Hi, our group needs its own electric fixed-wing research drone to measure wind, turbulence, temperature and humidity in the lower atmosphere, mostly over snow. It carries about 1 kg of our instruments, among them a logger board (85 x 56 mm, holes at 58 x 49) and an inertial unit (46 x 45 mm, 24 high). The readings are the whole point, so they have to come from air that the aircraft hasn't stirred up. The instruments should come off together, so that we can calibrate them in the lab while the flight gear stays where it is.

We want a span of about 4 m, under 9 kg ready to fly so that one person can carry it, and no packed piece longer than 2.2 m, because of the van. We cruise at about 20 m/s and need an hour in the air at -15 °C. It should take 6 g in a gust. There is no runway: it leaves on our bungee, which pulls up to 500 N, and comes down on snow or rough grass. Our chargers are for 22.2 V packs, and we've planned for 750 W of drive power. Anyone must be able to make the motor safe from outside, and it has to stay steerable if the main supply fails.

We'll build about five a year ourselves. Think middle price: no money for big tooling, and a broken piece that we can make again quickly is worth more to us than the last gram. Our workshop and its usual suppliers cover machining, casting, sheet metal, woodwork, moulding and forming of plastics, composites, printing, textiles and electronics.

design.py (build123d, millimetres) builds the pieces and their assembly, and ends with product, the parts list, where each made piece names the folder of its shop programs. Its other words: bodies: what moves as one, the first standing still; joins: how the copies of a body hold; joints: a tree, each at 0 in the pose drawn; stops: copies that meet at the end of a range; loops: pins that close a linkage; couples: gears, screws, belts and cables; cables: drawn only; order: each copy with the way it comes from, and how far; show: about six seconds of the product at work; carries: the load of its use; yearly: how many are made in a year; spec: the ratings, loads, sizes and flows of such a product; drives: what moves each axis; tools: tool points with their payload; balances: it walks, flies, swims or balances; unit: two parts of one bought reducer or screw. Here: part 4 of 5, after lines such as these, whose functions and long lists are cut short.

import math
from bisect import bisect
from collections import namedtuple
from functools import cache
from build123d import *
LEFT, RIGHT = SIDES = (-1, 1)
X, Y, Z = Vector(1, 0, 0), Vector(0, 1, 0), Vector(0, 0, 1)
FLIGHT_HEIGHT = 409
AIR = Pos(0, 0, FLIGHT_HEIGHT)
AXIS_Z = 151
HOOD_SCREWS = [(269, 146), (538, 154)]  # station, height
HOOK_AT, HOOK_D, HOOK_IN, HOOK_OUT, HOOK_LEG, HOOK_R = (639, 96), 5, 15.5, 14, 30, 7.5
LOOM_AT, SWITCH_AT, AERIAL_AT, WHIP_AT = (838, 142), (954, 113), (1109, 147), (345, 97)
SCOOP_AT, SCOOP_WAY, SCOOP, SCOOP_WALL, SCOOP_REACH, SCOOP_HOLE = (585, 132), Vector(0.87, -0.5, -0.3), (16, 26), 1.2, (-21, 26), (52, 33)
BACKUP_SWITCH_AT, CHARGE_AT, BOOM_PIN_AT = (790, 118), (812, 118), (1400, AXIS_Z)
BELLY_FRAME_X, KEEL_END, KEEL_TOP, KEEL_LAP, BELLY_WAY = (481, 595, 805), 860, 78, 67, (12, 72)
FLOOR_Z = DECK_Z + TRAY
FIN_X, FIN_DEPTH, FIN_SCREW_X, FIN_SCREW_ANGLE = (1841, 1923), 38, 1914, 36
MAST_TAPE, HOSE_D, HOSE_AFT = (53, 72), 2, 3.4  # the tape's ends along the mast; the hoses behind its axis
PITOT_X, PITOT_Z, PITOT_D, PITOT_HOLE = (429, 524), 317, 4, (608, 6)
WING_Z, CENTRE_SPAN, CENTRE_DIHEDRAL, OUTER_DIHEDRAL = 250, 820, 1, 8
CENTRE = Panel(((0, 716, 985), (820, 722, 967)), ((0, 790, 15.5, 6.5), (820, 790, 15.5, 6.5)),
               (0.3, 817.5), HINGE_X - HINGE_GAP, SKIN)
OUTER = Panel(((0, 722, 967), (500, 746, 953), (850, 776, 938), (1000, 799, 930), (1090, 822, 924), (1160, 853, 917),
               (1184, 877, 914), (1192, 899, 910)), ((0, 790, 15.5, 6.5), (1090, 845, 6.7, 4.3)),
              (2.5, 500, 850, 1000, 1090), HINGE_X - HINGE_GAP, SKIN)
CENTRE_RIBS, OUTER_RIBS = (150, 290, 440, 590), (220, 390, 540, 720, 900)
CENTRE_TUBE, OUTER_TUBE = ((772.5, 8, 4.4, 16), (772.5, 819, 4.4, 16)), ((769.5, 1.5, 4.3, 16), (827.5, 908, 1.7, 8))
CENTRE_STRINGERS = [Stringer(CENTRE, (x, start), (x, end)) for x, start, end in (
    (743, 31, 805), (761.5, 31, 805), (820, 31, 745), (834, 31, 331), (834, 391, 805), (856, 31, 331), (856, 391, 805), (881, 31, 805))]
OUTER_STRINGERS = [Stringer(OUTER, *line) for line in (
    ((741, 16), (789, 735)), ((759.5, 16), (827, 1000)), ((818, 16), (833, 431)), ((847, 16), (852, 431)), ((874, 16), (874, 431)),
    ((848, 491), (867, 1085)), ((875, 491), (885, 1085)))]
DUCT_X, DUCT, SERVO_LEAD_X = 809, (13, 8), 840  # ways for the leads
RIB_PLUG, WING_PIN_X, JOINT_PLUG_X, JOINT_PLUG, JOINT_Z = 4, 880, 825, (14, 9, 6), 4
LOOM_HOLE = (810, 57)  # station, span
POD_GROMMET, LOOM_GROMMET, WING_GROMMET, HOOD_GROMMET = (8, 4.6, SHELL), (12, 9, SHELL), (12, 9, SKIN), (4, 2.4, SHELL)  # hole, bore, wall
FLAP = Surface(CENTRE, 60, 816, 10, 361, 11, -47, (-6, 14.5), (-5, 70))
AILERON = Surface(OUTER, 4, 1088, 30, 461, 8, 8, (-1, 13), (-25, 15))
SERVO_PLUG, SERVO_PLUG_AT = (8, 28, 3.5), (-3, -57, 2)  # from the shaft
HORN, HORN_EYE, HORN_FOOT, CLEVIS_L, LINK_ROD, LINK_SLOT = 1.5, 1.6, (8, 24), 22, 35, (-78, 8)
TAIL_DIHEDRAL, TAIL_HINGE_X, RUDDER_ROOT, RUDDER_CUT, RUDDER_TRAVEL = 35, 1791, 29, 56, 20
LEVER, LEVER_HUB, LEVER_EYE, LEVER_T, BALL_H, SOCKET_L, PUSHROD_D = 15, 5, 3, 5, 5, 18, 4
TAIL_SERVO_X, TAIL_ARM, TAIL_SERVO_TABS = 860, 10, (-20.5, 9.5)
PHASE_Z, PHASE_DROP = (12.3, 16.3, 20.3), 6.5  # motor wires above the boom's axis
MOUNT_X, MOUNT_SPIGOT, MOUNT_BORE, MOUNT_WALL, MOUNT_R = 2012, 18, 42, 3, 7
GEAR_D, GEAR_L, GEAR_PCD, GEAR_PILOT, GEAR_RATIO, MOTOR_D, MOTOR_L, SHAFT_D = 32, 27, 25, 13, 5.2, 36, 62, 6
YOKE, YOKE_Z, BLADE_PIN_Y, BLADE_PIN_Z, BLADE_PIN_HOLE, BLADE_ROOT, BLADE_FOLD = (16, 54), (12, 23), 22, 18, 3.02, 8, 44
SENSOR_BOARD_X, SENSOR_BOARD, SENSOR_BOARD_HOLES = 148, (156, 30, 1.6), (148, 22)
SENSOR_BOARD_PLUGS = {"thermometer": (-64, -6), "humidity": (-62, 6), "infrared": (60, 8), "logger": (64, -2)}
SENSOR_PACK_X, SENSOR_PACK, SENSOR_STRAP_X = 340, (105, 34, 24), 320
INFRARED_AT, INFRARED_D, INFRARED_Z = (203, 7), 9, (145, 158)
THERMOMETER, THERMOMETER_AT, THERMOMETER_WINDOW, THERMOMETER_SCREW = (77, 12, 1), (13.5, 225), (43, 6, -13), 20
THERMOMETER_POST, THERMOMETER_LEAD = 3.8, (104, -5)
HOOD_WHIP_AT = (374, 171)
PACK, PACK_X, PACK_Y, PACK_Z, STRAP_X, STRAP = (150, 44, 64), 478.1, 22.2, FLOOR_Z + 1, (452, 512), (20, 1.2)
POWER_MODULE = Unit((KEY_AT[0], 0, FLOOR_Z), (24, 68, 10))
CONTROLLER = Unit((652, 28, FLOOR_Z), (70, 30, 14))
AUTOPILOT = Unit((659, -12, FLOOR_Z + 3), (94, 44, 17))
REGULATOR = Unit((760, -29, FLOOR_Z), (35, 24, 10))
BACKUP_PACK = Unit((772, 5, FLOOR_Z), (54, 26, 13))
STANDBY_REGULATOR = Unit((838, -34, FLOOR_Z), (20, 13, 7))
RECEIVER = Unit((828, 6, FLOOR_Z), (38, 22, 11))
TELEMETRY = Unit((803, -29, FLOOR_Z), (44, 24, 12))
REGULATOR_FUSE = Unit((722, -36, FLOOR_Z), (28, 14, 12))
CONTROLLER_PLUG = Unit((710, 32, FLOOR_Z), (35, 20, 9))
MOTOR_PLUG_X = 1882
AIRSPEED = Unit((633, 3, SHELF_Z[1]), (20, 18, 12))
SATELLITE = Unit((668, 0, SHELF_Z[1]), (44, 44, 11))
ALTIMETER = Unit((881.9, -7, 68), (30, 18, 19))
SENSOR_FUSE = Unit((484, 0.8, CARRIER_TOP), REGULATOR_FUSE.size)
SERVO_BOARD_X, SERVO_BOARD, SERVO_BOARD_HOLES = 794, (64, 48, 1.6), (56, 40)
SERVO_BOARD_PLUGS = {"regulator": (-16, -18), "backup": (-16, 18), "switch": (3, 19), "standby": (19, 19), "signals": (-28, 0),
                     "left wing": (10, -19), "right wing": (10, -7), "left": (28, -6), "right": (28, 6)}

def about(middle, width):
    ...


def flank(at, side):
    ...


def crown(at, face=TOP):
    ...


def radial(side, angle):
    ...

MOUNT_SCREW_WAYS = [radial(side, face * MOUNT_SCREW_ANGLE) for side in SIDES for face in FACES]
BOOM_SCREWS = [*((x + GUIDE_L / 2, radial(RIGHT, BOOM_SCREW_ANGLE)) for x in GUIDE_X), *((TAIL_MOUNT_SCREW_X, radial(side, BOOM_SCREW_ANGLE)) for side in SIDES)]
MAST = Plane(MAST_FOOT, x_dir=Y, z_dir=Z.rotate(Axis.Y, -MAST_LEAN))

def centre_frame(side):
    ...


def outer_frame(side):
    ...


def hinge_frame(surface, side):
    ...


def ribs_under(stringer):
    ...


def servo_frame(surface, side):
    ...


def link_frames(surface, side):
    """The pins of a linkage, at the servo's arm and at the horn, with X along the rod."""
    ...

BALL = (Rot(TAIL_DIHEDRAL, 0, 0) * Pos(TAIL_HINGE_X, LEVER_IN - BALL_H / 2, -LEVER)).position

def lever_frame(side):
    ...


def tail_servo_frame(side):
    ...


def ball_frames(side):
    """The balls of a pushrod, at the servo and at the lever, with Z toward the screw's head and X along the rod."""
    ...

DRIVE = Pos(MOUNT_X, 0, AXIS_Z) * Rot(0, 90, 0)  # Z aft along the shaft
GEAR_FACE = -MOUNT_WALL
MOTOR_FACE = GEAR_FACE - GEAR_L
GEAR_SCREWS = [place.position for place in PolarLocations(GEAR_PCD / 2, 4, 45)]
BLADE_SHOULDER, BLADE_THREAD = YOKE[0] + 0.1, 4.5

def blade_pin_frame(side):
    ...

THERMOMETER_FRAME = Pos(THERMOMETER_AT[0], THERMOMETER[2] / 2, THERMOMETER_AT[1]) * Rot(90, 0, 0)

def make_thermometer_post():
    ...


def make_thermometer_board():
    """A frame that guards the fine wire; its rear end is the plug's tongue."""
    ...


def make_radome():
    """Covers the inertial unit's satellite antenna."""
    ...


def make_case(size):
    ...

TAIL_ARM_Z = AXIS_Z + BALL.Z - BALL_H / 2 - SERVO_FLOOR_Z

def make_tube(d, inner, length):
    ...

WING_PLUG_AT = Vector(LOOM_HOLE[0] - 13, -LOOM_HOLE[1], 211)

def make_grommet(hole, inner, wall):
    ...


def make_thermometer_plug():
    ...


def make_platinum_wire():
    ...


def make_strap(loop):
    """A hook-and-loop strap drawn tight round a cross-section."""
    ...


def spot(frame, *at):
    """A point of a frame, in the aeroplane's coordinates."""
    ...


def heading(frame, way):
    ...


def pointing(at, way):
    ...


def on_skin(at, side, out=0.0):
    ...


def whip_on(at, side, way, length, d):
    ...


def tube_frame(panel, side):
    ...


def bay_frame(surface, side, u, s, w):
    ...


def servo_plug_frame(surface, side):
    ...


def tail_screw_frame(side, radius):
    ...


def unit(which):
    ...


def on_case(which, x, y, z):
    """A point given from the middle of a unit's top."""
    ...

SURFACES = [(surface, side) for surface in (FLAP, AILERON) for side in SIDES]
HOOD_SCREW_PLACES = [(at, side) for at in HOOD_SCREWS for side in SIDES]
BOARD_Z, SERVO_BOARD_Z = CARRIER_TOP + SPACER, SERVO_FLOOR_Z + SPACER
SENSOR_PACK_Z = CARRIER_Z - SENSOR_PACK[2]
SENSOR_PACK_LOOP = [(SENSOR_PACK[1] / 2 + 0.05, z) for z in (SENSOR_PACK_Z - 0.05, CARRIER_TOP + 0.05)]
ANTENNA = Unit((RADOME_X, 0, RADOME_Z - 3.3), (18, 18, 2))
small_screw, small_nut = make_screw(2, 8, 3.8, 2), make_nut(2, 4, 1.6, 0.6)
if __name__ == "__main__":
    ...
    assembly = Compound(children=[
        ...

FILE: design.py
        AIR * unit(SENSOR_FUSE),  # Fuse holder-2
        AIR * Pos(SENSOR_PACK_X, 0, SENSOR_PACK_Z) * make_case(SENSOR_PACK),  # Sensor pack-1
        AIR * Pos(SENSOR_STRAP_X, 0, 0) * make_strap(SENSOR_PACK_LOOP),  # Sensor pack strap-1
        AIR * Pos(*INFRARED_AT, INFRARED_Z[0]) * make_tube(INFRARED_D, 0, INFRARED_Z[1] - INFRARED_Z[0]),  # Infrared sensor-1
        AIR * make_thermometer_post(),  # Thermometer post-1
        AIR * THERMOMETER_FRAME * make_thermometer_board(),  # Thermometer board-1
        AIR * THERMOMETER_FRAME * make_platinum_wire(),  # Platinum wire-1
        AIR * THERMOMETER_FRAME * Pos(THERMOMETER_SCREW, 0, THERMOMETER[2]) * small_screw,  # Thermometer screw-1
        AIR * THERMOMETER_FRAME * pointing((THERMOMETER_SCREW, 0, -THERMOMETER_POST), -Z) * small_nut,  # Thermometer nut-1
        AIR * THERMOMETER_FRAME * make_thermometer_plug(),  # Thermometer plug-1
        AIR * Location(crown(THERMOMETER_LEAD)) * make_grommet(*HOOD_GROMMET),  # Hood grommet-1
        AIR * make_radome(),  # Radome-1
        AIR * unit(ANTENNA),  # Patch antenna-1
        AIR * on_skin(HOOD_WHIP_AT, LEFT) * whip_on(HOOD_WHIP_AT, LEFT, (24, -20, -41), 50, 2),  # Sensor aerial-1
    ])


# ---------------------------------------------------------------- pieces and joins

NAME = {LEFT: "Left", RIGHT: "Right"}
WHITE, BLACK = "white plastic", "black plastic"
ALU, DURAL, STAINLESS, BRASS, LAMINATE = "aluminium 6061-T6", "aluminium 7075-T6", "stainless steel 304", "brass C360", "phenolic laminate"
HARD_STAINLESS, ACETAL = "stainless steel 420", "acetal (POM)"
CENTRE_RIB_NAMES, OUTER_RIB_NAMES = ["Rib " + letter for letter in "ABCD"], ["Rib " + letter for letter in "EFGHJ"]
CENTRE_STRINGER_NAMES, OUTER_STRINGER_NAMES = ["Centre stringer " + letter for letter in "ABCDEFGH"], ["Outer stringer " + letter for letter in "ABCDEFG"]
GEARED_MOTOR = "brushless motor 22 V 750 W with planetary gearbox 5.2:1"
FLAP_SERVO, AILERON_SERVO, TAIL_SERVO = (f"digital servo 7.4 V {torque} N m" for torque in ("10 mm flat 1.1", "10 mm flat 0.7", "12 mm with aluminium arm 0.55"))


def made(material, finish, *names, folder=None, **more):
    return {name: {"folder": folder or name.lower().replace(" ", "_"), "material": material, "finish": finish, **more} for name in names}


def bought(name, what, finish, grams, **more):
    return {name: {"bought": what, "finish": finish, "grams": grams, **more}}


def standard(what, *names):
    return {name: {"bought": what} for name in names}


def seam_tape(grams, *names):
    return {name: {"bought": "glass-fibre seam tape, laid in epoxy", "finish": "#d8dcc8 plastic", "grams": grams, "material": "fabric"} for name in names}


def handed(*names):
    return [f"{NAME[side]} {name}" for name in names for side in SIDES]


def tapped(d, pitch, start, end):
    return {"male": False, "d": d, "pitch": pitch, "from": list(start), "to": list(end)}


def copies(name, count, first=1):
    return [f"{name}-{k}" for k in range(first, first + count)]


def own(name, side):
    """A side's copy of a piece that both sides share."""
    return f"{name}-{SIDES.index(side) + 1}"


def its(name, side):
    """A side's piece of a mirrored pair."""
    return f"{NAME[side]} {name}-1"


def kind(surface):
    return "flap" if surface is FLAP else "aileron"


def linkage(surface, side):
    """The rod of a control surface, its two lock nuts and its two clevises."""
    number = SURFACES.index((surface, side))
    return [f"Link rod-{number + 1}", *copies("Clevis nut", 2, 2 * number + 1), *copies("Clevis", 2, 2 * number + 1)]


def washers(side):
    """A tow hook's washers outside and inside the pod."""
    return copies("Hook washer", 2, 2 * SIDES.index(side) + 1)


def ends(name, side):
    """A pushrod's fitting at the servo and at the lever."""
    return copies(name, 2, 2 * SIDES.index(side) + 1)


def studs(side):
    """A pushrod's studs, from the servo aft."""
    return copies("Pushrod stud", 3, 3 * SIDES.index(side) + 1)


def glued(copy, *others):
    return [[copy, other, "glue"] for other in others]


def taped(copy, *others):
    return glued(copy, *others)


def plugged(copy, other):
    return [copy, other, "press"]


def heat_set(insert, other):
    return [insert, other, "press"]


def strapped(copy, strap):
    return [copy, strap, "tie"]


PIECES = {
    **made("PC", WHITE, *handed("pod half", "hood half", "centre top skin", "outer top skin", "flap shell", "aileron shell")),
    **made("PC", BLACK, *handed("centre bottom skin", "outer bottom skin"), "Flap sole", "Aileron sole"),
    **made("PC", WHITE, "Right tail top skin", folder="tail_skin_a"),
    **made("PC", BLACK, "Left tail bottom skin", folder="tail_skin_a"),
    **made("PC", WHITE, "Left tail top skin", folder="tail_skin_b"),
    **made("PC", BLACK, "Right tail bottom skin", folder="tail_skin_b"),
    **made("PC", WHITE, "Right ruddervator top skin", folder="ruddervator_skin_a"),
    **made("PC", BLACK, "Left ruddervator bottom skin", folder="ruddervator_skin_a"),
    **made("PC", WHITE, "Left ruddervator top skin", folder="ruddervator_skin_b"),
    **made("PC", BLACK, "Right ruddervator bottom skin", folder="ruddervator_skin_b"),
    **made("PC", WHITE, "Flap servo cover", folder="servo_cover"),
    **made("PC", "clear", "Aileron servo cover", folder="servo_cover"),
    **made("fabric", BLACK, "Flap hinge strip", "Aileron hinge strip"),
    **made("foam", BLACK, "Damping pad", "Battery mat"),
    **made("plywood", "plywood", "Battery bulkhead", "Front wing bulkhead", "Rear wing bulkhead", "Boom bulkhead", "Keel",
           "Front belly frame", "Middle belly frame", "Rear belly frame",
           "Centre spar web", "Outer spar web", "Centre rear spar", "Outer rear spar", "Tail rear spar", *CENTRE_RIB_NAMES, *OUTER_RIB_NAMES,
           *CENTRE_STRINGER_NAMES, *OUTER_STRINGER_NAMES),
    **made("spruce", "spruce", "Rail", "Pack stop"),
    **made(ACETAL, WHITE, "Pushrod link"),
    **made(LAMINATE, "#b8b07a plastic", "Battery tray", "Avionics tray", "Flap horn", "Aileron horn"),
    **made("PA12", WHITE, "Nose cap", "Front hood frame", "Rear hood frame", "Mast foot", "Mast head", "Radome", "Thermometer post", "Tail mount",
           "Servo tray", "Receiver shelf", "Rod guide", "Air scoop", "Centre rib", *handed("flap horn block", "aileron horn block"),
           *handed("hood lug", "hook backing", "flap servo frame", "aileron servo frame", "flap fairing", "aileron fairing")),
    **made("PA12", BLACK, "Wing seat", "Ventral fin", "Centre trailing edge", "Tail tip", "Ruddervator end",
           *handed("end rib", "root rib", "wing tip", "tail root", "ruddervator root")),
    **made(DURAL, "aluminium", "Centre spar cap", "Outer spar cap", "Wing joiner", "Tail spar", "Nut plate", "Collet"),
    **made(ALU, "white paint", "Boom", "Motor mount"),
    **made(ALU, "aluminium", "Ruddervator lever", "Propeller driver", "Yoke", "Sensor carrier", "Carrier web", "Probe clamp", "Probe sleeve", "Pushrod"),
    **made(BRASS, "brass", "Probe head", "Probe shaft"),
    **made(HARD_STAINLESS, "stainless steel", "Tow hook", "Torque rod"),
    **made("FR4", "green plastic", "Servo board", "Transducer board", "Thermometer board"),

    **bought("Gear housing", GEARED_MOTOR, "aluminium", 38, threads=[tapped(3, 0.5, at + Z * GEAR_FACE, at + Z * (GEAR_FACE - 7)) for at in GEAR_SCREWS]),
    **bought("Gear bearing", GEARED_MOTOR, "steel", 2.5),
    **bought("Gear output", GEARED_MOTOR, "steel", 24),
    **bought("Motor stator", GEARED_MOTOR, "black paint", 165),
    **bought("Motor rotor", GEARED_MOTOR, "steel", 65),
    **bought("Motor heat sink", "finned aluminium heat sink for 36 mm motors", "aluminium", 21),
    **bought("Blade screw", "shoulder screw 3 x 16, M2, class 12.9", "blackened steel", 1.2,
             threads=[{"male": True, "d": 2, "pitch": 0.4, "from": [0, 0, -BLADE_SHOULDER], "to": [0, 0, -BLADE_SHOULDER - BLADE_THREAD]}]),
    **bought("Blade", "folding pusher propeller blade 17 x 10, carbon, 8 mm root", BLACK, 15),
    **bought("Flap servo", FLAP_SERVO, "red paint", 26),
    **bought("Flap servo arm", FLAP_SERVO, BLACK, 2),
    **bought("Aileron servo", AILERON_SERVO, "dark grey paint", 23),
    **bought("Aileron servo arm", AILERON_SERVO, BLACK, 2),
    **bought("Tail servo", TAIL_SERVO, "red paint", 19),
    **bought("Tail servo arm", TAIL_SERVO, "aluminium", 2, threads=[tapped(2, 0.4, (0, -TAIL_ARM, TAIL_ARM_Z), (0, -TAIL_ARM, TAIL_ARM_Z - 3))]),
    **bought("Clevis", "spring steel clevis M2.5", "zinc steel", 1.2, flexible=True, threads=[tapped(2.5, 0.45, (CLEVIS_L, 0, 0), (CLEVIS_L - 10.5, 0, 0))]),
    **bought("Link ball", "ball link M2", "brass", 0.4),
    **bought("Link socket", "ball link M2", BLACK, 0.4, threads=[tapped(2, 0.4, (SOCKET_L, 0, 0), (8, 0, 0))]),
    **bought("Tail rod", "carbon rod 6", BLACK, 4),
    **bought("Centre torsion tube", "carbon tube 16 x 14, wound at 45 degrees", BLACK, 59),
    **bought("Outer torsion tube", "tapered carbon tube 16 to 8 x 1, wound at 45 degrees", BLACK, 49),
    **seam_tape(8, *handed("centre nose tape")),
    **seam_tape(10, *handed("outer nose tape")),
    **seam_tape(3.5, "Tail nose tape"),
    **seam_tape(1, "Ruddervator tape"),
    **seam_tape(11, "Keel tape"),
    **seam_tape(2, "Front back tape", "Snout tape"),
    **seam_tape(5, "Rear back tape", "Hood tape"),
    **bought("Mast", "carbon tube 5 x 3", "white paint", 2.5),
    **bought("Pitot tube", "pitot-static tube 4 x 95", "aluminium", 4),
    **bought("Port tube", "stainless capillary tube 1 x 0.6", "stainless steel", 0.5, material=STAINLESS),
    **bought("Centre tube", "stainless capillary tube 1 x 0.6, long", "stainless steel", 0.55, material=STAINLESS),
    **bought("Static tube", "stainless capillary tube 1 x 0.6, short", "stainless steel", 0.06, material=STAINLESS),
    **bought("Flight pack", "lithium polymer pack 6S 22.2 V 6.8 Ah with balancing lead, protection and thermistor", "#2a3f7a plastic", 930),
    **bought("Backup pack", "lithium iron phosphate pack 2S 6.6 V 0.7 Ah with protection and thermistor", "#2a3f7a plastic", 42),
    **bought("Sensor pack", "lithium polymer pack 3S 11.1 V 2.2 Ah with protection and thermistor", "#2a3f7a plastic", 180),
    **bought("Pack strap", "hook-and-loop strap 20 x 350", BLACK, 7, material="fabric"),
    **bought("Sensor pack strap", "hook-and-loop strap 20 x 150", BLACK, 3, material="fabric"),
    **bought("Power module", "power module 6S 90 A with sockets for two packs and a loop key, current sensor and 5 V 3 A output", BLACK, 46),
    **bought("Loop key", "anti-spark loop key 60 A", "red plastic", 11),
    **bought("Battery plug", "XT60 plug 60 A", "yellow plastic", 4),
    **bought("Motor controller", "brushless motor controller 6S 60 A with brake, current limit and low-voltage cut-off", "aluminium", 62),
    **bought("Autopilot", "autopilot flight controller module 5 V 3 W with heated inertial unit and two supply inputs", "dark grey plastic", 73),
    **bought("Servo regulator", "switching regulator 6S to 7.4 V 10 A", "blue plastic", 20),
    **bought("Standby regulator", "step-up step-down regulator 5 V 2 A", "green plastic", 4),
    **bought("Backup switch", "latching push switch 10 A", BLACK, 4),
    **bought("Charging socket", "panel charging socket 2 A", BLACK, 2),
    **bought("Control receiver", "radio control receiver 2.4 GHz 5 V", BLACK, 12),
    **bought("Telemetry radio", "telemetry radio 868 MHz 5 V 1 W", "grey plastic", 16),
    **bought("Airspeed sensor", "airspeed sensor 5 V 1 psi", BLACK, 5),
    **bought("Satellite receiver", "satellite receiver 5 V", BLACK, 30),
    **bought("Laser altimeter", "laser altimeter 5 V 100 m", BLACK, 11),
    **bought("Arming switch", "arming push button with lamp 5 V", BLACK, 2),
    **bought("Telemetry aerial", "whip aerial 868 MHz", "grey plastic", 1.5),
    **bought("Receiver aerial", "whip aerial 2.4 GHz, 64 long", "red plastic", 1.2),
    **bought("Sensor aerial", "whip aerial 2.4 GHz", BLACK, 1.5),
    **bought("Wing plug", "ten-pin plug and socket 5 A", "green plastic", 7),
    **bought("Joint socket", "four-pin wing socket 3 A", BLACK, 1),
    **bought("Joint plug", "four-pin wing plug 3 A", BLACK, 1),
    **bought("Servo plug", "three-pin servo plug and socket 3 A", BLACK, 1),
    **bought("Phase plug", "three-pole plug and socket 60 A", "yellow plastic", 11),
    **bought("Fuse holder", "blade fuse 5 A in a holder with two-pole plug", BLACK, 6),
    **bought("Pod grommet", "cable grommet 8 x 4.6", "black rubber", 0.3, material="rubber"),
    **bought("Loom grommet", "cable grommet 12 x 9", "black rubber", 0.4, material="rubber"),
    **bought("Wing grommet", "cable grommet 12 x 9 for thin sheet", "black rubber", 0.4, material="rubber"),
    **bought("Hood grommet", "cable grommet 4 x 2.4", "black rubber", 0.1, material="rubber"),
    **bought("Belly skid", "rubber skid tape 8 x 1.6", "black rubber", 6, material="rubber"),
    **bought("Joint tape", "PVC wing tape 19", "yellow plastic", 1.6, flexible=True),
    **bought("Plug tape", "PVC tape 19, wound on the ten-pin plug", "yellow plastic", 0.3, flexible=True),
    **bought("Window tape", "PVC wing tape 25", WHITE, 0.15, flexible=True),
    **bought("Mast tape", "PVC tape 19", "yellow plastic", 0.1, flexible=True),
    **bought("Launch ring", "welded steel ring 25 x 3", "steel", 5),
    **bought("Logger", "single-board computer 5 V 5 W", "green plastic", 45),
    **bought("Inertial unit", "inertial navigation unit with satellite receiver 5 V 1 W", "red paint", 47),
    **bought("Patch antenna", "satellite patch antenna 18 x 18", "grey plastic", 4),
    **bought("Sensor radio", "data radio 2.4 GHz 5 V", "blue plastic", 8),
    **bought("Sensor regulator", "switching regulator 3S to 5 V 3 A", BLACK, 10),
    **bought("Humidity sensor", "digital humidity and temperature sensor with shield 3.3 V", "grey plastic", 9),
    **bought("Infrared sensor", "infrared thermometer 3.3 V", "steel", 3),
    **bought("Platinum wire", "platinum wire 13 micron 100 ohm", "steel", 0.01),
    **bought("Thermometer plug", "card-edge plug, two poles", "red plastic", 2),
    **bought("Hood plug", "six-pin plug and socket 2 A", WHITE, 2),
    **bought("Hose reducer", "barbed hose reducer 2.5 to 1", WHITE, 0.1),
    **bought("Probe bush", "plain polymer bush 12 x 14 x 10", "grey plastic", 0.6),
    **bought("Board spacer", "nylon spacer 5 x 2.7 x 3", WHITE, 0.05),

    # Screws in metal threads take thread lock where they have no lock nut.
    **standard("WOOD 2.5x10", "Tray screw"),
    **standard("TAPPING 2.2x6.5", "Wing servo screw", "Tail servo screw", "Servo board screw", "Fin screw", "Boom screw"),
    **standard("ISO7380 M2.5x4", "Mount screw"),
    **standard("ISO7380 M3x6", "Hood screw"),
    **standard("ISO7380 M3x8", "Tail screw", "Gear screw", "Carrier screw"),
    **standard("ISO7045 M2.5x6", "Inertial unit screw"),
    **standard("ISO7045 M2.5x8", "Board screw"),
    **standard("ISO4762 M2x8", "Link screw", "Thermometer screw"),
    **standard("ISO4762 M5x40", "Wing bolt"),
    **standard("ISO4026 M2.5x4", "Lever set screw"),
    **standard("ISO4026 M3x6", "Sensor set screw"),
    **standard("ISO4026 M3x8", "Probe set screw"),
    **standard("ROD M2.5x35", "Link rod"),

    **standard("ROD M2x20", "Pushrod stud"),
    **standard("ISO2338 3x20", "Wing pin", "Tail pin"),
    **standard("ISO2338 1x10", "Ruddervator pin"),
    **standard("ISO2338 2x6", "Inertial unit dowel"),
    **standard("ISO2338 3x6", "Boom pin"),
    **standard("ISO4032 M2.5", "Clevis nut"),
    **standard("ISO4035 M5", "Hook nut"),
    **standard("ISO10511 M2", "Thermometer nut", "Blade nut"),
    **standard("ISO7040 M5", "Hook lock nut"),
    **standard("ISO7040 M8", "Hub nut"),
    **standard("ISO7089 M2", "Blade washer"),
    **standard("ISO7089 M5", "Hook washer"),
    **standard("ISO7089 M8", "Hub washer"),
    **standard("INSERT M3x4", "Hood insert", "Carrier insert", "Tail insert"),
}

BULKHEADS = ["Battery bulkhead-1", "Front wing bulkhead-1", "Rear wing bulkhead-1", "Boom bulkhead-1"]
BELLY_FRAMES = ["Front belly frame-1", "Middle belly frame-1", "Rear belly frame-1"]
POD_TAPE_COPIES = ["Keel tape-1", "Front back tape-1", "Rear back tape-1"]
DECK_UNITS = ["Power module-1", "Motor controller-1", "Phase plug-1", "Damping pad-1", "Fuse holder-1", "Servo regulator-1", "Backup pack-1",
              "Standby regulator-1", "Control receiver-1", "Telemetry radio-1"]
CARRIER_UNITS = ["Sensor radio-1", "Sensor regulator-1", "Fuse holder-2"]
PORT_TUBES = ["Centre tube-1", *copies("Port tube", 4)]
HOOD_FRAMES = ["Front hood frame-1", "Rear hood frame-1"]


def outer_caps(side):
    return [f"Outer spar cap-{SIDES.index(side) + first}" for first in (1, 3)]


def side_joins(side):
    pod, hood = its("pod half", side), its("hood half", side)
    centre_ribs, outer_ribs = ([own(name, side) for name in names] for names in (CENTRE_RIB_NAMES, OUTER_RIB_NAMES))
    joins = [
        *glued(pod, *BULKHEADS, *BELLY_FRAMES, *POD_TAPE_COPIES, "Boom-1", "Wing seat-1", "Mast foot-1", "Receiver shelf-1", its("hood lug", side), its("hook backing", side)),
        *taped(pod, "Belly skid-1"),
        *glued(own("Rail", side), *BULKHEADS[:3], *BELLY_FRAMES, "Battery tray-1"),
        *glued(hood, *HOOD_FRAMES, "Hood tape-1", "Snout tape-1", "Nose cap-1", "Radome-1", "Thermometer post-1"),
        *glued(own("Centre spar web", side), *centre_ribs, *copies("Centre spar cap", 2), "Centre rib-1"),
        *glued(own("Centre torsion tube", side), "Centre rib-1", *centre_ribs, its("end rib", side)),
        *glued(own("Outer torsion tube", side), its("root rib", side), *outer_ribs),
        *glued(own("Outer spar web", side), *outer_ribs, *outer_caps(side)),
        *glued(its("end rib", side), *copies("Centre spar cap", 2), own("Joint socket", side)),
        *glued(its("root rib", side), *outer_caps(side), own("Joint plug", side), own("Wing pin", side)),
        *glued(own("Centre rear spar", side), *centre_ribs, "Centre rib-1", "Centre trailing edge-1"),
        *glued(own("Outer rear spar", side), *outer_ribs),
        *glued(its("tail root", side), own("Tail rod", side), own("Tail pin", side), own("Tail spar", side)),
        *glued(its("ruddervator root", side), own("Torque rod", side)),
        *glued(own("Ruddervator end", side), own("Ruddervator pin", side)),
        *glued(own("Pushrod", side), *studs(side)[1:]),
        *glued("Sensor carrier-1", own("Carrier web", side)),
        heat_set(own("Hood insert", side), its("hood lug", side)),
        heat_set(own("Tail insert", side), "Tail mount-1"),
        plugged(own("Battery plug", side), "Power module-1"),
        *(strapped(own("Flight pack", side), strap) for strap in copies("Pack strap", 2)),
    ]
    for k, face in enumerate(("bottom", "top")):
        joins += glued(its(f"centre {face} skin", side), f"Centre spar cap-{k + 1}", *centre_ribs, "Centre rib-1", own("Centre rear spar", side),
                       its("end rib", side), its("flap servo frame", side), its("centre nose tape", side), *(own(name, side) for name in CENTRE_STRINGER_NAMES))
        joins += glued(its(f"outer {face} skin", side), outer_caps(side)[k], *outer_ribs, own("Outer rear spar", side), its("root rib", side),
                       its("wing tip", side), its("aileron servo frame", side), its("outer nose tape", side), *(own(name, side) for name in OUTER_STRINGER_NAMES))
        joins += taped(own("Joint tape", side), its(f"centre {face} skin", side), its(f"outer {face} skin", side))
        joins += glued(its(f"tail {face} skin", side), own("Tail spar", side), own("Tail rear spar", side), its("tail root", side), own("Tail tip", side), own("Tail nose tape", side))
        joins += glued(its(f"ruddervator {face} skin", side), its("ruddervator root", side), own("Ruddervator end", side), own("Ruddervator tape", side))
    for name, stringer in zip(CENTRE_STRINGER_NAMES + OUTER_STRINGER_NAMES, CENTRE_STRINGERS + OUTER_STRINGERS):
        ribs = zip(CENTRE_RIBS, centre_ribs) if stringer.panel is CENTRE else zip(OUTER_RIBS, outer_ribs)
        joins += glued(own(name, side), *(rib for span, rib in ribs if span in ribs_under(stringer)))
    for part in ("centre", "outer", "tail", "ruddervator"):
        joins += glued(its(f"{part} top skin", side), its(f"{part} bottom skin", side))
    for name, panel in (("flap", "centre"), ("aileron", "outer")):
        sole = own(f"{name.title()} sole", side)
        joins += glued(sole, its(f"{name} shell", side), own(f"{name.title()} horn", side), own(f"{name.title()} hinge strip", side))
        joins += glued(own(f"{name.title()} horn", side), its(f"{name} shell", side))
        joins += glued(its(f"{name} horn block", side), sole, its(f"{name} shell", side), own(f"{name.title()} horn", side))
        joins += glued(own(f"{name.title()} hinge strip", side), its(f"{panel} bottom skin", side))
        joins += taped(its(f"{name} servo frame", side), own(f"{name.title()} servo cover", side))
        joins += taped(its(f"{name} fairing", side), its(f"{panel} top skin", side))
    return joins


JOINS = [
    *side_joins(LEFT), *side_joins(RIGHT),
    *glued("Left pod half-1", "Right pod half-1", "Arming switch-1", "Receiver aerial-1"),
    *glued("Right pod half-1", "Telemetry aerial-1", "Air scoop-1", "Backup switch-1", "Charging socket-1", "Boom pin-1"),
    *glued("Keel-1", "Keel tape-1", *BELLY_FRAMES, *BULKHEADS[:2]),
    *glued("Keel tape-1", *BULKHEADS),
    *glued("Front back tape-1", BULKHEADS[1]),
    *glued("Rear back tape-1", *BULKHEADS[2:]),
    *glued("Hood tape-1", *HOOD_FRAMES),
    *glued("Nose cap-1", "Probe bush-1"),
    *glued("Motor stator-1", "Motor heat sink-1"),
    *glued("Avionics tray-1", "Pack stop-3"),
    *taped("Avionics tray-1", *copies("Pack stop", 2)),
    *taped("Boom-1", "Window tape-1"),
    *taped("Mast-1", "Mast tape-1"),
    *taped("Wing plug-1", "Plug tape-1"),
    plugged("Loop key-1", "Power module-1"),
    *([grommet, skin_copy, "snap"] for grommet, skin_copy in (("Loom grommet-1", "Left pod half-1"), ("Pod grommet-1", "Right pod half-1"),
                                                              ("Wing grommet-1", "Left centre bottom skin-1"), ("Hood grommet-1", "Left hood half-1"))),
    *glued("Nut plate-1", *BULKHEADS[1:3]),
    *glued("Servo tray-1", *BULKHEADS[1:3]),
    *taped("Receiver shelf-1", "Airspeed sensor-1", "Satellite receiver-1"),
    *taped("Avionics tray-1", *DECK_UNITS),
    *taped("Autopilot-1", "Damping pad-1"),
    *taped("Battery mat-1", "Battery tray-1"),
    *taped("Laser altimeter-1", BULKHEADS[2]),
    *glued("Boom-1", BULKHEADS[3], "Boom pin-1", "Tail mount-1", "Ventral fin-1"),
    *glued("Mast-1", "Mast foot-1", "Mast head-1"),
    *glued("Pitot tube-1", "Mast head-1"),
    *glued("Centre rib-1", *copies("Centre spar cap", 2)),
    *glued("Left hood half-1", "Right hood half-1", "Sensor aerial-1"),
    *glued("Right hood half-1", "Infrared sensor-1"),
    *taped("Sensor carrier-1", *CARRIER_UNITS),
    *glued("Radome-1", "Patch antenna-1"),
    *glued("Probe sleeve-1", "Probe shaft-1", *PORT_TUBES, "Static tube-1"),
    *(["Probe head-1", other, "solder"] for other in ("Probe shaft-1", *PORT_TUBES)),
    *([copy, "Sensor carrier-1", "press"] for copy in copies("Inertial unit dowel", 2)),
    *(heat_set(copy, HOOD_FRAMES[1]) for copy in copies("Hood insert", 2, 3)),
    *(heat_set(copy, HOOD_FRAMES[k // 2]) for k, copy in enumerate(copies("Carrier insert", 4))),
    *(strapped(copy, "Sensor pack strap-1") for copy in ("Sensor pack-1", "Sensor carrier-1")),
    *(strapped("Battery tray-1", strap) for strap in copies("Pack strap", 2)),
    ["Platinum wire-1", "Thermometer board-1", "solder"],
    plugged("Thermometer plug-1", "Thermometer board-1"),
    ["Collet-1", "Gear output-1", "clamp"],  # closed by the hub nut and the cone
]


# ---------------------------------------------------------------- motion

def flying(point):
    return [round(value, 3) for value in Vector(point) + Z * FLIGHT_HEIGHT]


def direction(way):
    return [round(value, 6) for value in Vector(way).normalized()]


def pivot(frame, way):
    return {"at": flying(frame.position), "axis": direction(heading(frame, way))}


def hinge(body, on, frame, way, **more):
    return {"name": body, "type": "hinge", "on": on, "moves": body, **pivot(frame, way), **more}


BODIES = {"airframe": ["Boom-1"], "motor": ["Motor rotor-1"],
          "propeller": ["Gear output-1", "Collet-1", "Propeller driver-1", "Yoke-1", "Hub washer-1", "Hub nut-1",
                        *copies("Blade screw", 2), *copies("Blade washer", 2), *copies("Blade nut", 2)]}
JOINTS = [hinge("propeller", "airframe", DRIVE, Z), hinge("motor", "airframe", DRIVE, Z)]
DRIVES = [{"joint": "propeller", "by": ["Motor stator-1", "Motor rotor-1"], "rated": 0.8, "peak": 1.1, "speed": 6400 * 6}]
LOOPS, STOPS = [], []
for side in SIDES:
    hand_name = NAME[side].lower()
    for surface, rated, peak, speed in ((FLAP, 0.45, 0.9, 260), (AILERON, 0.35, 0.7, 240)):
        body, piece = f"{hand_name} {kind(surface)}", kind(surface).title()
        at_arm, at_horn = link_frames(surface, side)
        BODIES[body] = [its(f"{kind(surface)} shell", side), its(f"{kind(surface)} horn block", side), own(f"{piece} sole", side), own(f"{piece} horn", side)]
        BODIES[f"{body} arm"] = [own(f"{piece} servo arm", side)]
        BODIES[f"{body} link"] = linkage(surface, side)
        JOINTS += [hinge(body, "airframe", bay_frame(surface, side, 0, 0, 0), Y, range=list(surface.travel), flexes=own(f"{piece} hinge strip", side)),
                   hinge(f"{body} arm", "airframe", servo_frame(surface, side), Y), hinge(f"{body} link", f"{body} arm", at_arm, Y)]
        LOOPS.append({"between": [f"{body} link", body], **pivot(at_horn, Y)})
        DRIVES.append({"joint": body, "by": [own(f"{piece} servo", side), own(f"{piece} servo arm", side)], "rated": rated, "peak": peak, "speed": speed})

    body = f"{hand_name} ruddervator"
    at_arm, at_lever = ball_frames(side)
    BODIES[body] = [its("ruddervator top skin", side), its("ruddervator bottom skin", side), its("ruddervator root", side), ends("Link ball", side)[1], ends("Link screw", side)[1],
                    *(own(name, side) for name in ("Ruddervator tape", "Ruddervator end", "Ruddervator pin", "Torque rod", "Ruddervator lever", "Lever set screw"))]
    BODIES[f"{body} arm"] = [own("Tail servo arm", side), ends("Link ball", side)[0], ends("Link screw", side)[0]]
    BODIES[f"{hand_name} pushrod"] = [own("Pushrod", side), own("Pushrod link", side), *studs(side), *ends("Link socket", side)]
    JOINTS += [hinge(body, "airframe", lever_frame(side) * Pos(0, side * 10, 0), Y, range=[-RUDDER_TRAVEL, RUDDER_TRAVEL]),
               hinge(f"{body} arm", "airframe", tail_servo_frame(side), Z),
               {**hinge(f"{hand_name} pushrod", f"{body} arm", at_arm, Z), "type": "ball"}]
    LOOPS.append({"between": [f"{hand_name} pushrod", body], "type": "ball", **pivot(at_lever, Z)})
    DRIVES.append({"joint": body, "by": [own("Tail servo", side), own("Tail servo arm", side)], "rated": 0.3, "peak": 0.55, "speed": 320})

    body = f"{hand_name} blade"
    BODIES[body] = [own("Blade", side)]
    JOINTS.append(hinge(body, "propeller", blade_pin_frame(side), X, range=[-BLADE_FOLD, 90 - BLADE_FOLD], holds_by="load"))  # spin opens it, the airstream folds it
    STOPS += [{"joint": body, "at": angle, "between": [own("Blade", side), "Yoke-1"]} for angle in (-BLADE_FOLD, 90 - BLADE_FOLD)]


def pose(turns, blades, roll, pitch, yaw, flaps, seconds):
    move = {"propeller": 360 * turns, "left aileron": -roll if roll > 0 else -0.6 * roll, "right aileron": roll if roll < 0 else 0.6 * roll,
            "left ruddervator": pitch + yaw, "right ruddervator": pitch - yaw}
    move |= {f"{name} {part}": angle for name in ("left", "right") for part, angle in (("blade", blades), ("flap", flaps))}
    return {"move": move, "seconds": seconds, "steady": True}


SHOW = [pose(1, -BLADE_FOLD, 0, -18, 0, -5, 1), pose(3, -BLADE_FOLD, 25, 0, 18, 0, 1.2), pose(6, -BLADE_FOLD, -25, 0, -18, 0, 1.5),
        pose(7.5, -BLADE_FOLD, 0, 0, 0, 10, 1), pose(8, 90 - BLADE_FOLD, 0, 10, 0, 70, 1.5)]


# ---------------------------------------------------------------- order of assembly

def put(names, way=Z, travel=40):
    return {"put": [names] if isinstance(names, str) else list(names), "from": direction(way), "travel": travel}


def through(names, *moves):
    """Comes in by several straight moves, given from its place outward."""
    return {"put": [names] if isinstance(names, str) else list(names), "path": [[round(value, 3) for value in move] for move in moves]}


def group(name, first, *more):
    return {"group": name, "steps": [{"put": [first] if isinstance(first, str) else list(first)}, *more]}


def control_surface_steps(surface, side):
    """Servo, surface, linkage and covers of one flap or aileron."""
    name, piece, frame = f"{NAME[side].lower()} {kind(surface)}", kind(surface).title(), hinge_frame(surface, side)
    up, aft, (rod, *fittings) = heading(frame, Z), heading(frame, X), linkage(surface, side)
    along = heading(link_frames(surface, side)[0], X)
    return [through(f"Servo plug-{SURFACES.index((surface, side)) + 1}", heading(frame, Y * side * 48), -up * 40),
            put([own(f"{piece} servo", side), own(f"{piece} servo arm", side)], -up),
            put(copies("Wing servo screw", 3, 3 * SURFACES.index((surface, side)) + 1), -up),
            group(name, own(f"{piece} sole", side), *(put(its(f"{kind(surface)} {part}", side), up) for part in ("horn block", "shell")), put(own(f"{piece} horn", side), up)),
            put(f"@{name}", aft), put(own(f"{piece} hinge strip", side), -up),
            group(f"{name} link", rod, *(put(copy, way) for copy, way in zip(fittings, (-along, along) * 2))), put(f"@{name} link", up),
            put(its(f"{kind(surface)} fairing", side), up), put(own(f"{piece} servo cover", side), -up)]


def centre_panel():
    ups, outs = ({side: heading(centre_frame(side), way * (side if way is Y else 1)) for side in SIDES} for way in (Z, Y))
    order = [step for side in SIDES for step in (put(own("Centre spar web", side), outs[side]), put([own(name, side) for name in CENTRE_RIB_NAMES], ups[side]))]
    order += [put("Centre spar cap-1", -Z), put("Centre spar cap-2")]
    for side in SIDES:
        order += [put(its("end rib", side), outs[side], 130), put(own("Centre torsion tube", side), outs[side], CENTRE_SPAN + 10),
                  put([own(name, side) for name in CENTRE_STRINGER_NAMES], ups[side]), put(own("Joint socket", side), heading(outer_frame(side), Y * side)),
                  put(own("Centre rear spar", side), X),
                  group(f"{NAME[side].lower()} centre skin", its("centre bottom skin", side), put(its("centre nose tape", side), ups[side])),
                  put(f"@{NAME[side].lower()} centre skin", -ups[side]), put(its("flap servo frame", side), ups[side]), put(its("centre top skin", side), ups[side])]
    return group("centre panel", "Centre rib-1", *order, put("Centre trailing edge-1", X), put("Wing grommet-1", -ups[LEFT]),
                 *control_surface_steps(FLAP, LEFT), *control_surface_steps(FLAP, RIGHT))


def outer_panel(side):
    up, out = heading(outer_frame(side), Z), heading(outer_frame(side), Y * side)
    return group(f"{NAME[side].lower()} outer panel", own("Outer spar web", side), put([own(name, side) for name in OUTER_RIB_NAMES], up),
                 put(outer_caps(side)[0], -up), put(its("root rib", side), up), put(outer_caps(side)[1], up),
                 put(own("Outer torsion tube", side), heading(tube_frame(OUTER, side), -Z), OUTER_TUBE[1][1] + 10),
                 put([own(name, side) for name in OUTER_STRINGER_NAMES], up),
                 put([own("Wing pin", side), own("Joint plug", side)], -out), put(own("Outer rear spar", side), X),
                 group(f"{NAME[side].lower()} outer skin", its("outer bottom skin", side), put(its("outer nose tape", side), up)),
                 put(f"@{NAME[side].lower()} outer skin", -up), put([its("aileron servo frame", side), its("wing tip", side)], up),
                 put(its("outer top skin", side), up), *control_surface_steps(AILERON, side))


def pod_half(side):
    out, lug = flank(HOOK_AT, side).z_dir, flank(HOOD_SCREWS[0], side).z_dir
    hook, name = f"{NAME[side].lower()} hook", f"{NAME[side].lower()} pod"
    fittings = [put("Telemetry aerial-1", flank(WHIP_AT, side).z_dir), put("Pod grommet-1", crown(PITOT_HOLE).z_dir), put("Air scoop-1", -SCOOP_WAY, 70),
                put("Backup switch-1", flank(BACKUP_SWITCH_AT, side).z_dir), put("Charging socket-1", flank(CHARGE_AT, side).z_dir)] if side == RIGHT else [
        put("Loom grommet-1", flank(LOOM_AT, side).z_dir), put("Arming switch-1", flank(SWITCH_AT, side).z_dir), put("Receiver aerial-1", flank(AERIAL_AT, side).z_dir)]
    return group(name, its("pod half", side), put(its("hook backing", side), -out),
                 group(f"{name} lug", its("hood lug", side), put(own("Hood insert", side), lug)), put(f"@{name} lug", -lug),
                 group(hook, own("Tow hook", side), put(own("Hook nut", side), -out), put(washers(side)[0], -out)), put(f"@{hook}", out),
                 put(washers(side)[1], -out), put(own("Hook lock nut", side), -out), *fittings)


def inner_frame():
    """Frames, boom and seam tapes are joined on a jig, and go into the right half as one."""
    return group("inner frame", BULKHEADS[1], put(copies("Rail", 2), -X, 200), put(BULKHEADS[0], -X), put(BELLY_FRAMES, -Z), put("Keel-1", -Z),
                 put("Battery tray-1"), put("Battery mat-1"), put("Servo tray-1", X), put("Nut plate-1", X), put(BULKHEADS[2], X), put("Laser altimeter-1", -Z),
                 put("Keel tape-1", -Z), boom(), put("@boom", Z, 90), put(POD_TAPE_COPIES[1:]))


def avionics_steps():
    """All of these go into the closed pod, through the openings under hood and wing."""
    servos = [through([own("Tail servo", side), own("Tail servo arm", side)], Z * 40, Vector(-20, -side * 8, 0), Z * 110) for side in SIDES]
    return [*(through(name, Z, -X * 170, Z * 60) for name in ("Satellite receiver-1", "Airspeed sensor-1")),
            group("avionics", "Avionics tray-1", put("Pack stop-3"), put(DECK_UNITS), put("Autopilot-1")), through("@avionics", Z * 3.5, -X * 148, Z * 62, -X * 175, Z * 80),
            put(copies("Tray screw", 4), Z, 170), *(through(copy, Z * 40, -X * 60, Z * 90) for copy in ("Pack stop-2", "Pack stop-1")), *servos, put(copies("Tail servo screw", 4), Z, 140),
            put("Servo board-1", Z, 140), put(copies("Servo board screw", 4), Z, 140)]


def pushrod(side):
    (_, ball), (_, socket), (_, screw) = (ends(name, side) for name in ("Link ball", "Link socket", "Link screw"))
    _, front, rear = studs(side)
    inward = heading(ball_frames(side)[1], Z)
    return group(f"{NAME[side].lower()} pushrod", own("Pushrod", side), put(front, -X), put(rear, X), put([ball, socket], X),
                 put(own("Ruddervator lever", side), -inward), put(screw, inward))


def boom():
    ears = [put(own("Tail insert", side), heading(tail_screw_frame(side, 0), Z)) for side in SIDES]
    return group("boom", "Boom-1", put(BULKHEADS[3], -X), put("Rod guide-2", -X, 360), put("Rod guide-1", -X),
                 group("tail mount", "Tail mount-1", *ears), put("@tail mount", X, 270), *(put(f"Boom screw-{k + 1}", way) for k, (_, way) in enumerate(BOOM_SCREWS)))


def tail_steps(side):
    name, out = NAME[side].lower(), radial(side, TAIL_DIHEDRAL)
    up = radial(side, TAIL_DIHEDRAL + 90)
    return [pushrod(side), put(f"@{name} pushrod", X, 1010),
            group(f"{name} rod link", own("Pushrod link", side), put(studs(side)[0], -X)), through(f"@{name} rod link", -X * 9.5, Z * 6, -X * 480, Z * 90),
            through([ends("Link ball", side)[0], ends("Link socket", side)[0]], -X * 12, Z * 120), put(ends("Link screw", side)[0], Z, 120),
            group(f"{name} ruddervator", its("ruddervator root", side), put(own("Torque rod", side), -out, 60), put(its("ruddervator bottom skin", side), -up),
                  put([own("Ruddervator end", side), own("Ruddervator tape", side)], up), put(its("ruddervator top skin", side), up), put(own("Ruddervator pin", side), out)),
            put(f"@{name} ruddervator", out), put(own("Lever set screw", side), heading(lever_frame(side), Z), 30),
            group(f"{name} tail", its("tail root", side), put([own("Tail rod", side), own("Tail pin", side)], -out, 90), put(its("tail bottom skin", side), -up),
                  put([own("Tail spar", side), own("Tail rear spar", side), own("Tail nose tape", side)], up), put(own("Tail tip", side), up), put(its("tail top skin", side), up)),
            put(f"@{name} tail", out), put(own("Tail screw", side), heading(tail_screw_frame(side, 0), Z))]


def drive_steps():
    blades = [step for side in SIDES for way in [heading(blade_pin_frame(side), X)]
              for step in (put(own("Blade", side), X), put(own("Blade screw", side), way), put(own("Blade washer", side), -way), put(own("Blade nut", side), -way))]
    return [put("Window tape-1"), put("Phase plug-2", X, 150),
            group("motor", "Motor mount-1", put(["Gear housing-1", *copies("Gear bearing", 2), "Gear output-1", "Motor stator-1", "Motor rotor-1"], -X, 70),
                  put(copies("Gear screw", 4), X), put("Motor heat sink-1", -X, 60)), put("@motor", X, 110),
            *(put(f"Mount screw-{k + 1}", way) for k, way in enumerate(MOUNT_SCREW_WAYS)),
            put("Collet-1", X), put("Propeller driver-1", X), put("Yoke-1", X), put("Hub washer-1", X), put("Hub nut-1", X), *blades]


def carrier():
    return group(
        "carrier", "Sensor carrier-1", put(copies("Carrier web", 2)), put("Probe clamp-1"), put(copies("Carrier screw", 2), -Z),
        group("probe", "Probe head-1", *(put(tube, X) for tube in PORT_TUBES), put("Probe shaft-1", X, 160), put("Probe sleeve-1", X, 70), put("Static tube-1", X)),
        put("@probe", -X), put("Humidity sensor-1", -X), put(["Probe set screw-1", "Sensor set screw-1"], Y),
        put([*copies("Board spacer", 8), *copies("Inertial unit dowel", 2), *CARRIER_UNITS]),
        put(["Transducer board-1", "Logger-1", "Inertial unit-1"]), put([*copies("Board screw", 8), *copies("Inertial unit screw", 2)]),
        put(copies("Hose reducer", 6)), put("Sensor pack-1", -Z), {"put": ["Sensor pack strap-1"], "in_place": "tied"})


def hood():
    """The carrier goes into the finished hood from behind, and comes out again by four screws and the hood plug under it."""
    tongues = [put(f"Hood insert-{3 + k}", flank(HOOD_SCREWS[1], side).z_dir) for k, side in enumerate(SIDES)]
    frames = group("hood frames", HOOD_FRAMES[0], put(copies("Carrier insert", 2), -Z), put("Hood tape-1"),
                   group("rear hood frame", HOOD_FRAMES[1], put(copies("Carrier insert", 2, 3), -Z), *tongues), put("@rear hood frame", -Z))
    return group(
        "hood", "Right hood half-1", frames, put("@hood frames", -Y, 80), put("Snout tape-1", -Y), put("Left hood half-1", -Y, 80),
        group("nose", "Nose cap-1", put("Probe bush-1", X)), put("@nose", -X), put("Infrared sensor-1", -Z), put("Sensor aerial-1", flank(HOOD_WHIP_AT, LEFT).z_dir),
        put("Hood grommet-1", crown(THERMOMETER_LEAD).z_dir), group("radome", "Radome-1", put("Patch antenna-1", -Z)), put("@radome"), put("Thermometer post-1"),
        group("thermometer", "Thermometer board-1", put("Platinum wire-1", -Y)), put("@thermometer", -Y),
        put("Thermometer screw-1", -Y), put("Thermometer nut-1", Y), put("Thermometer plug-1", X),
        carrier(), through("@carrier", X * 205, -Z * 12, X * 140, -Z * 80), put(copies("Carrier screw", 4, 3), -Z), put("Hood plug-1", -Z))


ORDER = [
    pod_half(RIGHT), {"put": ["@right pod"]}, inner_frame(), put("@inner frame", -Y, 160), put("Boom pin-1", Y), put("Receiver shelf-1", -Y, 80),
    pod_half(LEFT), put("@left pod", -Y, 90),
    put("Wing seat-1"), put(["Belly skid-1", "Ventral fin-1"], -Z), *(put(own("Fin screw", side), radial(side, FIN_SCREW_ANGLE - 90)) for side in SIDES),
    *avionics_steps(), *tail_steps(LEFT), *tail_steps(RIGHT), *drive_steps(),
    *(through(own("Flight pack", side), Z * 65, -X * 100, Z * 80) for side in SIDES),
    {"put": copies("Pack strap", 2), "in_place": "tied"}, through(copies("Battery plug", 2), Z * 68, -X * 100, Z * 80),
    hood(), through("@hood", -X * 20, Vector(-30, 0, 90)),
    *(put(f"Hood screw-{k + 1}", flank(at, side).z_dir) for k, (at, side) in enumerate(HOOD_SCREW_PLACES)),
    put("Mast foot-1"), put("Mast-1", MAST.z_dir), put("Mast head-1", MAST.z_dir), put("Pitot tube-1", -X, 110), {"put": ["Mast tape-1"], "in_place": "wound"},
    centre_panel(), put("@centre panel"), put(copies("Wing bolt", 4), Z, 60), put("Wing plug-1", -Y), {"put": ["Plug tape-1"], "in_place": "wound"},
    *(step for side in SIDES for step in (
        put(own("Wing joiner", side), heading(centre_frame(side), Y * side), 110), outer_panel(side),
        put(f"@{NAME[side].lower()} outer panel", heading(outer_frame(side), Y * side), 110), {"put": [own("Joint tape", side)], "in_place": "wound"})),
    put("Loop key-1", Y, 50), put("Launch ring-1", -X),
]


# ---------------------------------------------------------------- cables

def lead(d, finish, *points):
    """A cable or tube laid straight from point to point, with bends of a little over three diameters."""
    points = [Vector(point) for point in points]
    ways = [(b - a).normalized() for a, b in zip(points, points[1:])]
    through = [(points[0], ways[0])]
    for corner, before, after in zip(points[1:], ways, ways[1:]):
        reach = max(3.2 * d * math.tan(math.radians(before.get_angle(after)) / 2), d)
        through += [(corner - before * reach, before), (corner + after * reach, after)]
    through.append((points[-1], ways[-1]))
    return {"d": d, "finish": finish, "through": [["airframe", flying(point), direction(way)] for point, way in through]}


def cores(d, colours, *points):
    """Wires that run side by side."""
    shifts = [Vector(1, 1, 1) * 0.7 * d * (k - (len(colours) - 1) / 2) for k in range(len(colours))]
    return [lead(d, f"{colour} rubber", *(Vector(point) + shift for point in points)) for colour, shift in zip(colours, shifts)]


def supply(*points):
    return cores(1.8, ("red", "black"), *points)


def signal(*points):
    """Supply, return and signal."""
    return cores(1, ("black", "red", "grey"), *points)


def bus(*points):
    """Supply, return and two lines: data and clock, or a pair that sends and receives."""
    return cores(1, ("black", "red", "grey", "yellow"), *points)


def servo_lead(*points):
    """Return, supply and signal, 0.34 mm2."""
    return cores(1.3, ("black", "red", "grey"), *points)


def coax(*points):
    return [lead(1.5, "black rubber", *points)]


def through_skin(place, inside, outside):
    return place.origin - place.z_dir * inside, place.origin + place.z_dir * outside


def servo_plug(name, z=SERVO_BOARD_Z + SERVO_BOARD[2]):
    return Vector(SERVO_BOARD_X + SERVO_BOARD_PLUGS[name][0], SERVO_BOARD_PLUGS[name][1], z)


def sensor_plug(name, z=BOARD_Z + SENSOR_BOARD[2]):
    return Vector(SENSOR_BOARD_X + SENSOR_BOARD_PLUGS[name][0], SENSOR_BOARD_PLUGS[name][1], z)


def power_leads():
    pack_end, (module, _, _), (front, rear) = PACK_X + PACK[0] / 2, POWER_MODULE.at, about(CONTROLLER.at[0], CONTROLLER.size[0])
    module_end, motor_end = module + POWER_MODULE.size[0] / 2, MOUNT_X + MOTOR_FACE - MOTOR_L
    leads = [lead(3.5, f"{colour} rubber", (pack_end, y, 140), (module, y, 140), (module, y, FLOOR_Z + 28))
             for side in SIDES for colour, y in zip(("red", "black"), about(side * PACK_Y, 8))]
    leads += [lead(4.5, f"{colour} rubber", (module_end, y, 97), (front, y, 97)) for colour, y in (("red", 30), ("black", 24))]
    (at, middle, _), length = CONTROLLER_PLUG.at, CONTROLLER_PLUG.size[0]
    socket, plug = about(at, length), about(MOTOR_PLUG_X, length)
    for k, (colour, z) in enumerate(zip(("red", "yellow", "black"), PHASE_Z[::-1])):
        y, high, low = middle + 5 * (k - 1), AXIS_Z + z, AXIS_Z + z - PHASE_DROP
        runs = ([(rear, y, 97), (socket[0], y, 97)],
                [(socket[1], y, 97), (912, y, 97), (1040, 0, 112 - 5 * k), (1140, 0, high), (plug[0] - 55, 0, high), (plug[0] - 12, 0, low), (plug[0], 0, low)],
                [(plug[1], 0, low), (motor_end, 0, low)])
        leads += [lead(3.5, f"{colour} rubber", *run) for run in runs]
    return leads + [
        *supply(on_case(POWER_MODULE, 4, -34, -5), (module + 4, -41, 97), on_case(REGULATOR_FUSE, -14, -3, -7)),
        *supply(on_case(REGULATOR_FUSE, 14, 0, -7), on_case(REGULATOR, -17.5, -7, -5)),
        *supply(on_case(REGULATOR, 10, -7, 0), (770, -36, 109), (770, -47, 121), (770, -47, 150), servo_plug("regulator", 150), servo_plug("regulator")),
        *supply(on_case(BACKUP_PACK, -12, 7, 0), (760, 12, 115), (760, 46, 115), (770, 46, 150), servo_plug("backup", 150), servo_plug("backup")),
        *(core for at, dx in ((BACKUP_SWITCH_AT, -2), (CHARGE_AT, 2)) for core in supply(
            *through_skin(flank(at, RIGHT), 22, -12)[::-1], (at[0], 46, 150), servo_plug("switch", 150) + X * dx, servo_plug("switch") + X * dx)),
        *cores(1.3, ("red", "black"), servo_plug("standby"), servo_plug("standby", 158), (824, -46, 158), (838, -46, 110), on_case(STANDBY_REGULATOR, 0, 0, 11), on_case(STANDBY_REGULATOR, 0, 0, 0)),
        *cores(1.3, ("red", "black"), on_case(STANDBY_REGULATOR, -7, 3, 0), on_case(STANDBY_REGULATOR, -7, 3, 9), (740, -25, 108), (AUTOPILOT.at[0] + AUTOPILOT.size[0] / 2, -25, 108))]


def avionics_leads():
    front, rear = about(AUTOPILOT.at[0], AUTOPILOT.size[0])
    switch, whip, aerial, hole = flank(SWITCH_AT, LEFT), flank(WHIP_AT, RIGHT), flank(AERIAL_AT, LEFT), crown(PITOT_HOLE).origin
    leads = [
        *signal(on_case(POWER_MODULE, 12, -5, -4), (front, -5, 98)),
        *signal(on_case(CONTROLLER, 35, -11, -8), (716, 17, 98), (716, 6, 98), (rear, 6, 98)),
        lead(3.4, "grey rubber", (rear, -4, 107), (719, -4, 107), (719, 0, 150), servo_plug("signals", 150), servo_plug("signals")),
        *signal((rear, 3, 109), (818, 3, 110), on_case(RECEIVER, -10, -3, 0)),
        *bus((rear, -20, 109), (789, -20, 110), on_case(TELEMETRY, -14, 9, 0)),
        *signal(on_case(AIRSPEED, -10, -6, -6), (608, -3, 192), (608, -2, 140), on_case(AUTOPILOT, -36, 10, 20), on_case(AUTOPILOT, -36, 10, -3)),
        *bus(on_case(SATELLITE, 22, 0, -5), (703, 0, 192), (703, -2, 150), on_case(AUTOPILOT, 36, 10, 20), on_case(AUTOPILOT, 36, 10, -3)),
        *signal(on_case(ALTIMETER, -15, -5, -15), (718, -BELLY_WAY[0], BELLY_WAY[1]), (718, -9, 100), (rear, -9, 100)),
        *signal(*through_skin(switch, 20, -12)[::-1], (912, -13, 100), (850, -13, 96), (738, -13, 96), (722, -15, 103), (rear, -15, 103)),
        *coax(on_case(TELEMETRY, 14, -12, -6), (817, -54, 98), (817, -54, 135), (740, -52, 139), (385, -50, 139), (365, -10, 112), *through_skin(whip, 14, -5)),
        *coax(on_case(RECEIVER, 19, -4, -4), (912, 2, 99), (1040, -16, 112), *through_skin(aerial, 14, -5))]
    for side in SIDES:
        plug, y = NAME[side].lower(), side * (BALL.Y + TAIL_ARM)
        leads += servo_lead(spot(tail_servo_frame(side), -12, side * 6, -11), (848, 2 * y, 114), (812, 2 * y, 152), servo_plug(plug, 152), servo_plug(plug))
        bound = [MAST.from_local_coords((side * HOSE_D / 2, -HOSE_AFT, along)) for along in (MAST_TAPE[1] + 4, MAST_TAPE[0] - 4)]
        leads.append(lead(HOSE_D, "white silicone", (PITOT_X[1], side, PITOT_Z), (PITOT_X[1] + 12, side, PITOT_Z), *bound, (578, 2 + side, 231),
                          (hole.X, hole.Y + side, 224), (hole.X, hole.Y + side, 193), on_case(AIRSPEED, -10, 3 + side, -5.5)))
    return leads

def wing_leads(side):
    def inner(x, span):
        return spot(centre_frame(side), x, side * span, JOINT_Z)

    def outer(x, span, z=JOINT_Z):
        return spot(outer_frame(side), x, side * span, z)

    def rise(dx):
        at = Vector(LOOM_HOLE[0] + dx, side * 1.5 - LOOM_HOLE[1], 0)
        return WING_PLUG_AT + Vector(dx + 3, side * 1.5, 13), at + Z * 239, at + Z * (WING_Z + 1 + JOINT_Z)

    def along(surface, *reaches):
        return [spot(servo_plug_frame(surface, side), 0, side * s, 0) for s in reaches]

    half, case = SERVO_PLUG[1] / 2, -SERVO_PLUG_AT[1] - 30
    flap, aileron = DUCT_X + 3, DUCT_X - 3 * (side == LEFT)
    return [*(core for surface in (FLAP, AILERON) for core in servo_lead(*along(surface, half, case))),
            *servo_lead(*rise(1.5), inner(flap + 3 * (side == RIGHT), 20 + 60 * (side == LEFT)), inner(flap, 130), inner(flap, 206), inner(SERVO_LEAD_X, 236), *along(FLAP, -45, -half)),
            *servo_lead(*rise(-1.5), inner(aileron, 20 + 60 * (side == LEFT)), inner(DUCT_X - 3, 130), inner(DUCT_X - 3, 745),
                        outer(JOINT_PLUG_X, -30, JOINT_Z + 2), outer(JOINT_PLUG_X, -JOINT_PLUG[1])),
            *servo_lead(outer(JOINT_PLUG_X, JOINT_PLUG[1]), outer(JOINT_PLUG_X, 40), outer(SERVO_LEAD_X, 200, 3), *along(AILERON, -45, -half))]


def wing_loom(side):
    """Five cores of 0.34 mm2 in one sheath for each half of the wing, through the grommet and up the flank."""
    plug, shift = f"{NAME[side].lower()} wing", X * side * 2.2
    points = (*through_skin(flank(LOOM_AT, LEFT), 17, 18), WING_PLUG_AT - Vector(0, 4, 28), WING_PLUG_AT - Z * 13)
    return lead(4.2, "white rubber", servo_plug(plug), servo_plug(plug, 147 + 5 * (side == RIGHT)), *(point + shift for point in points))
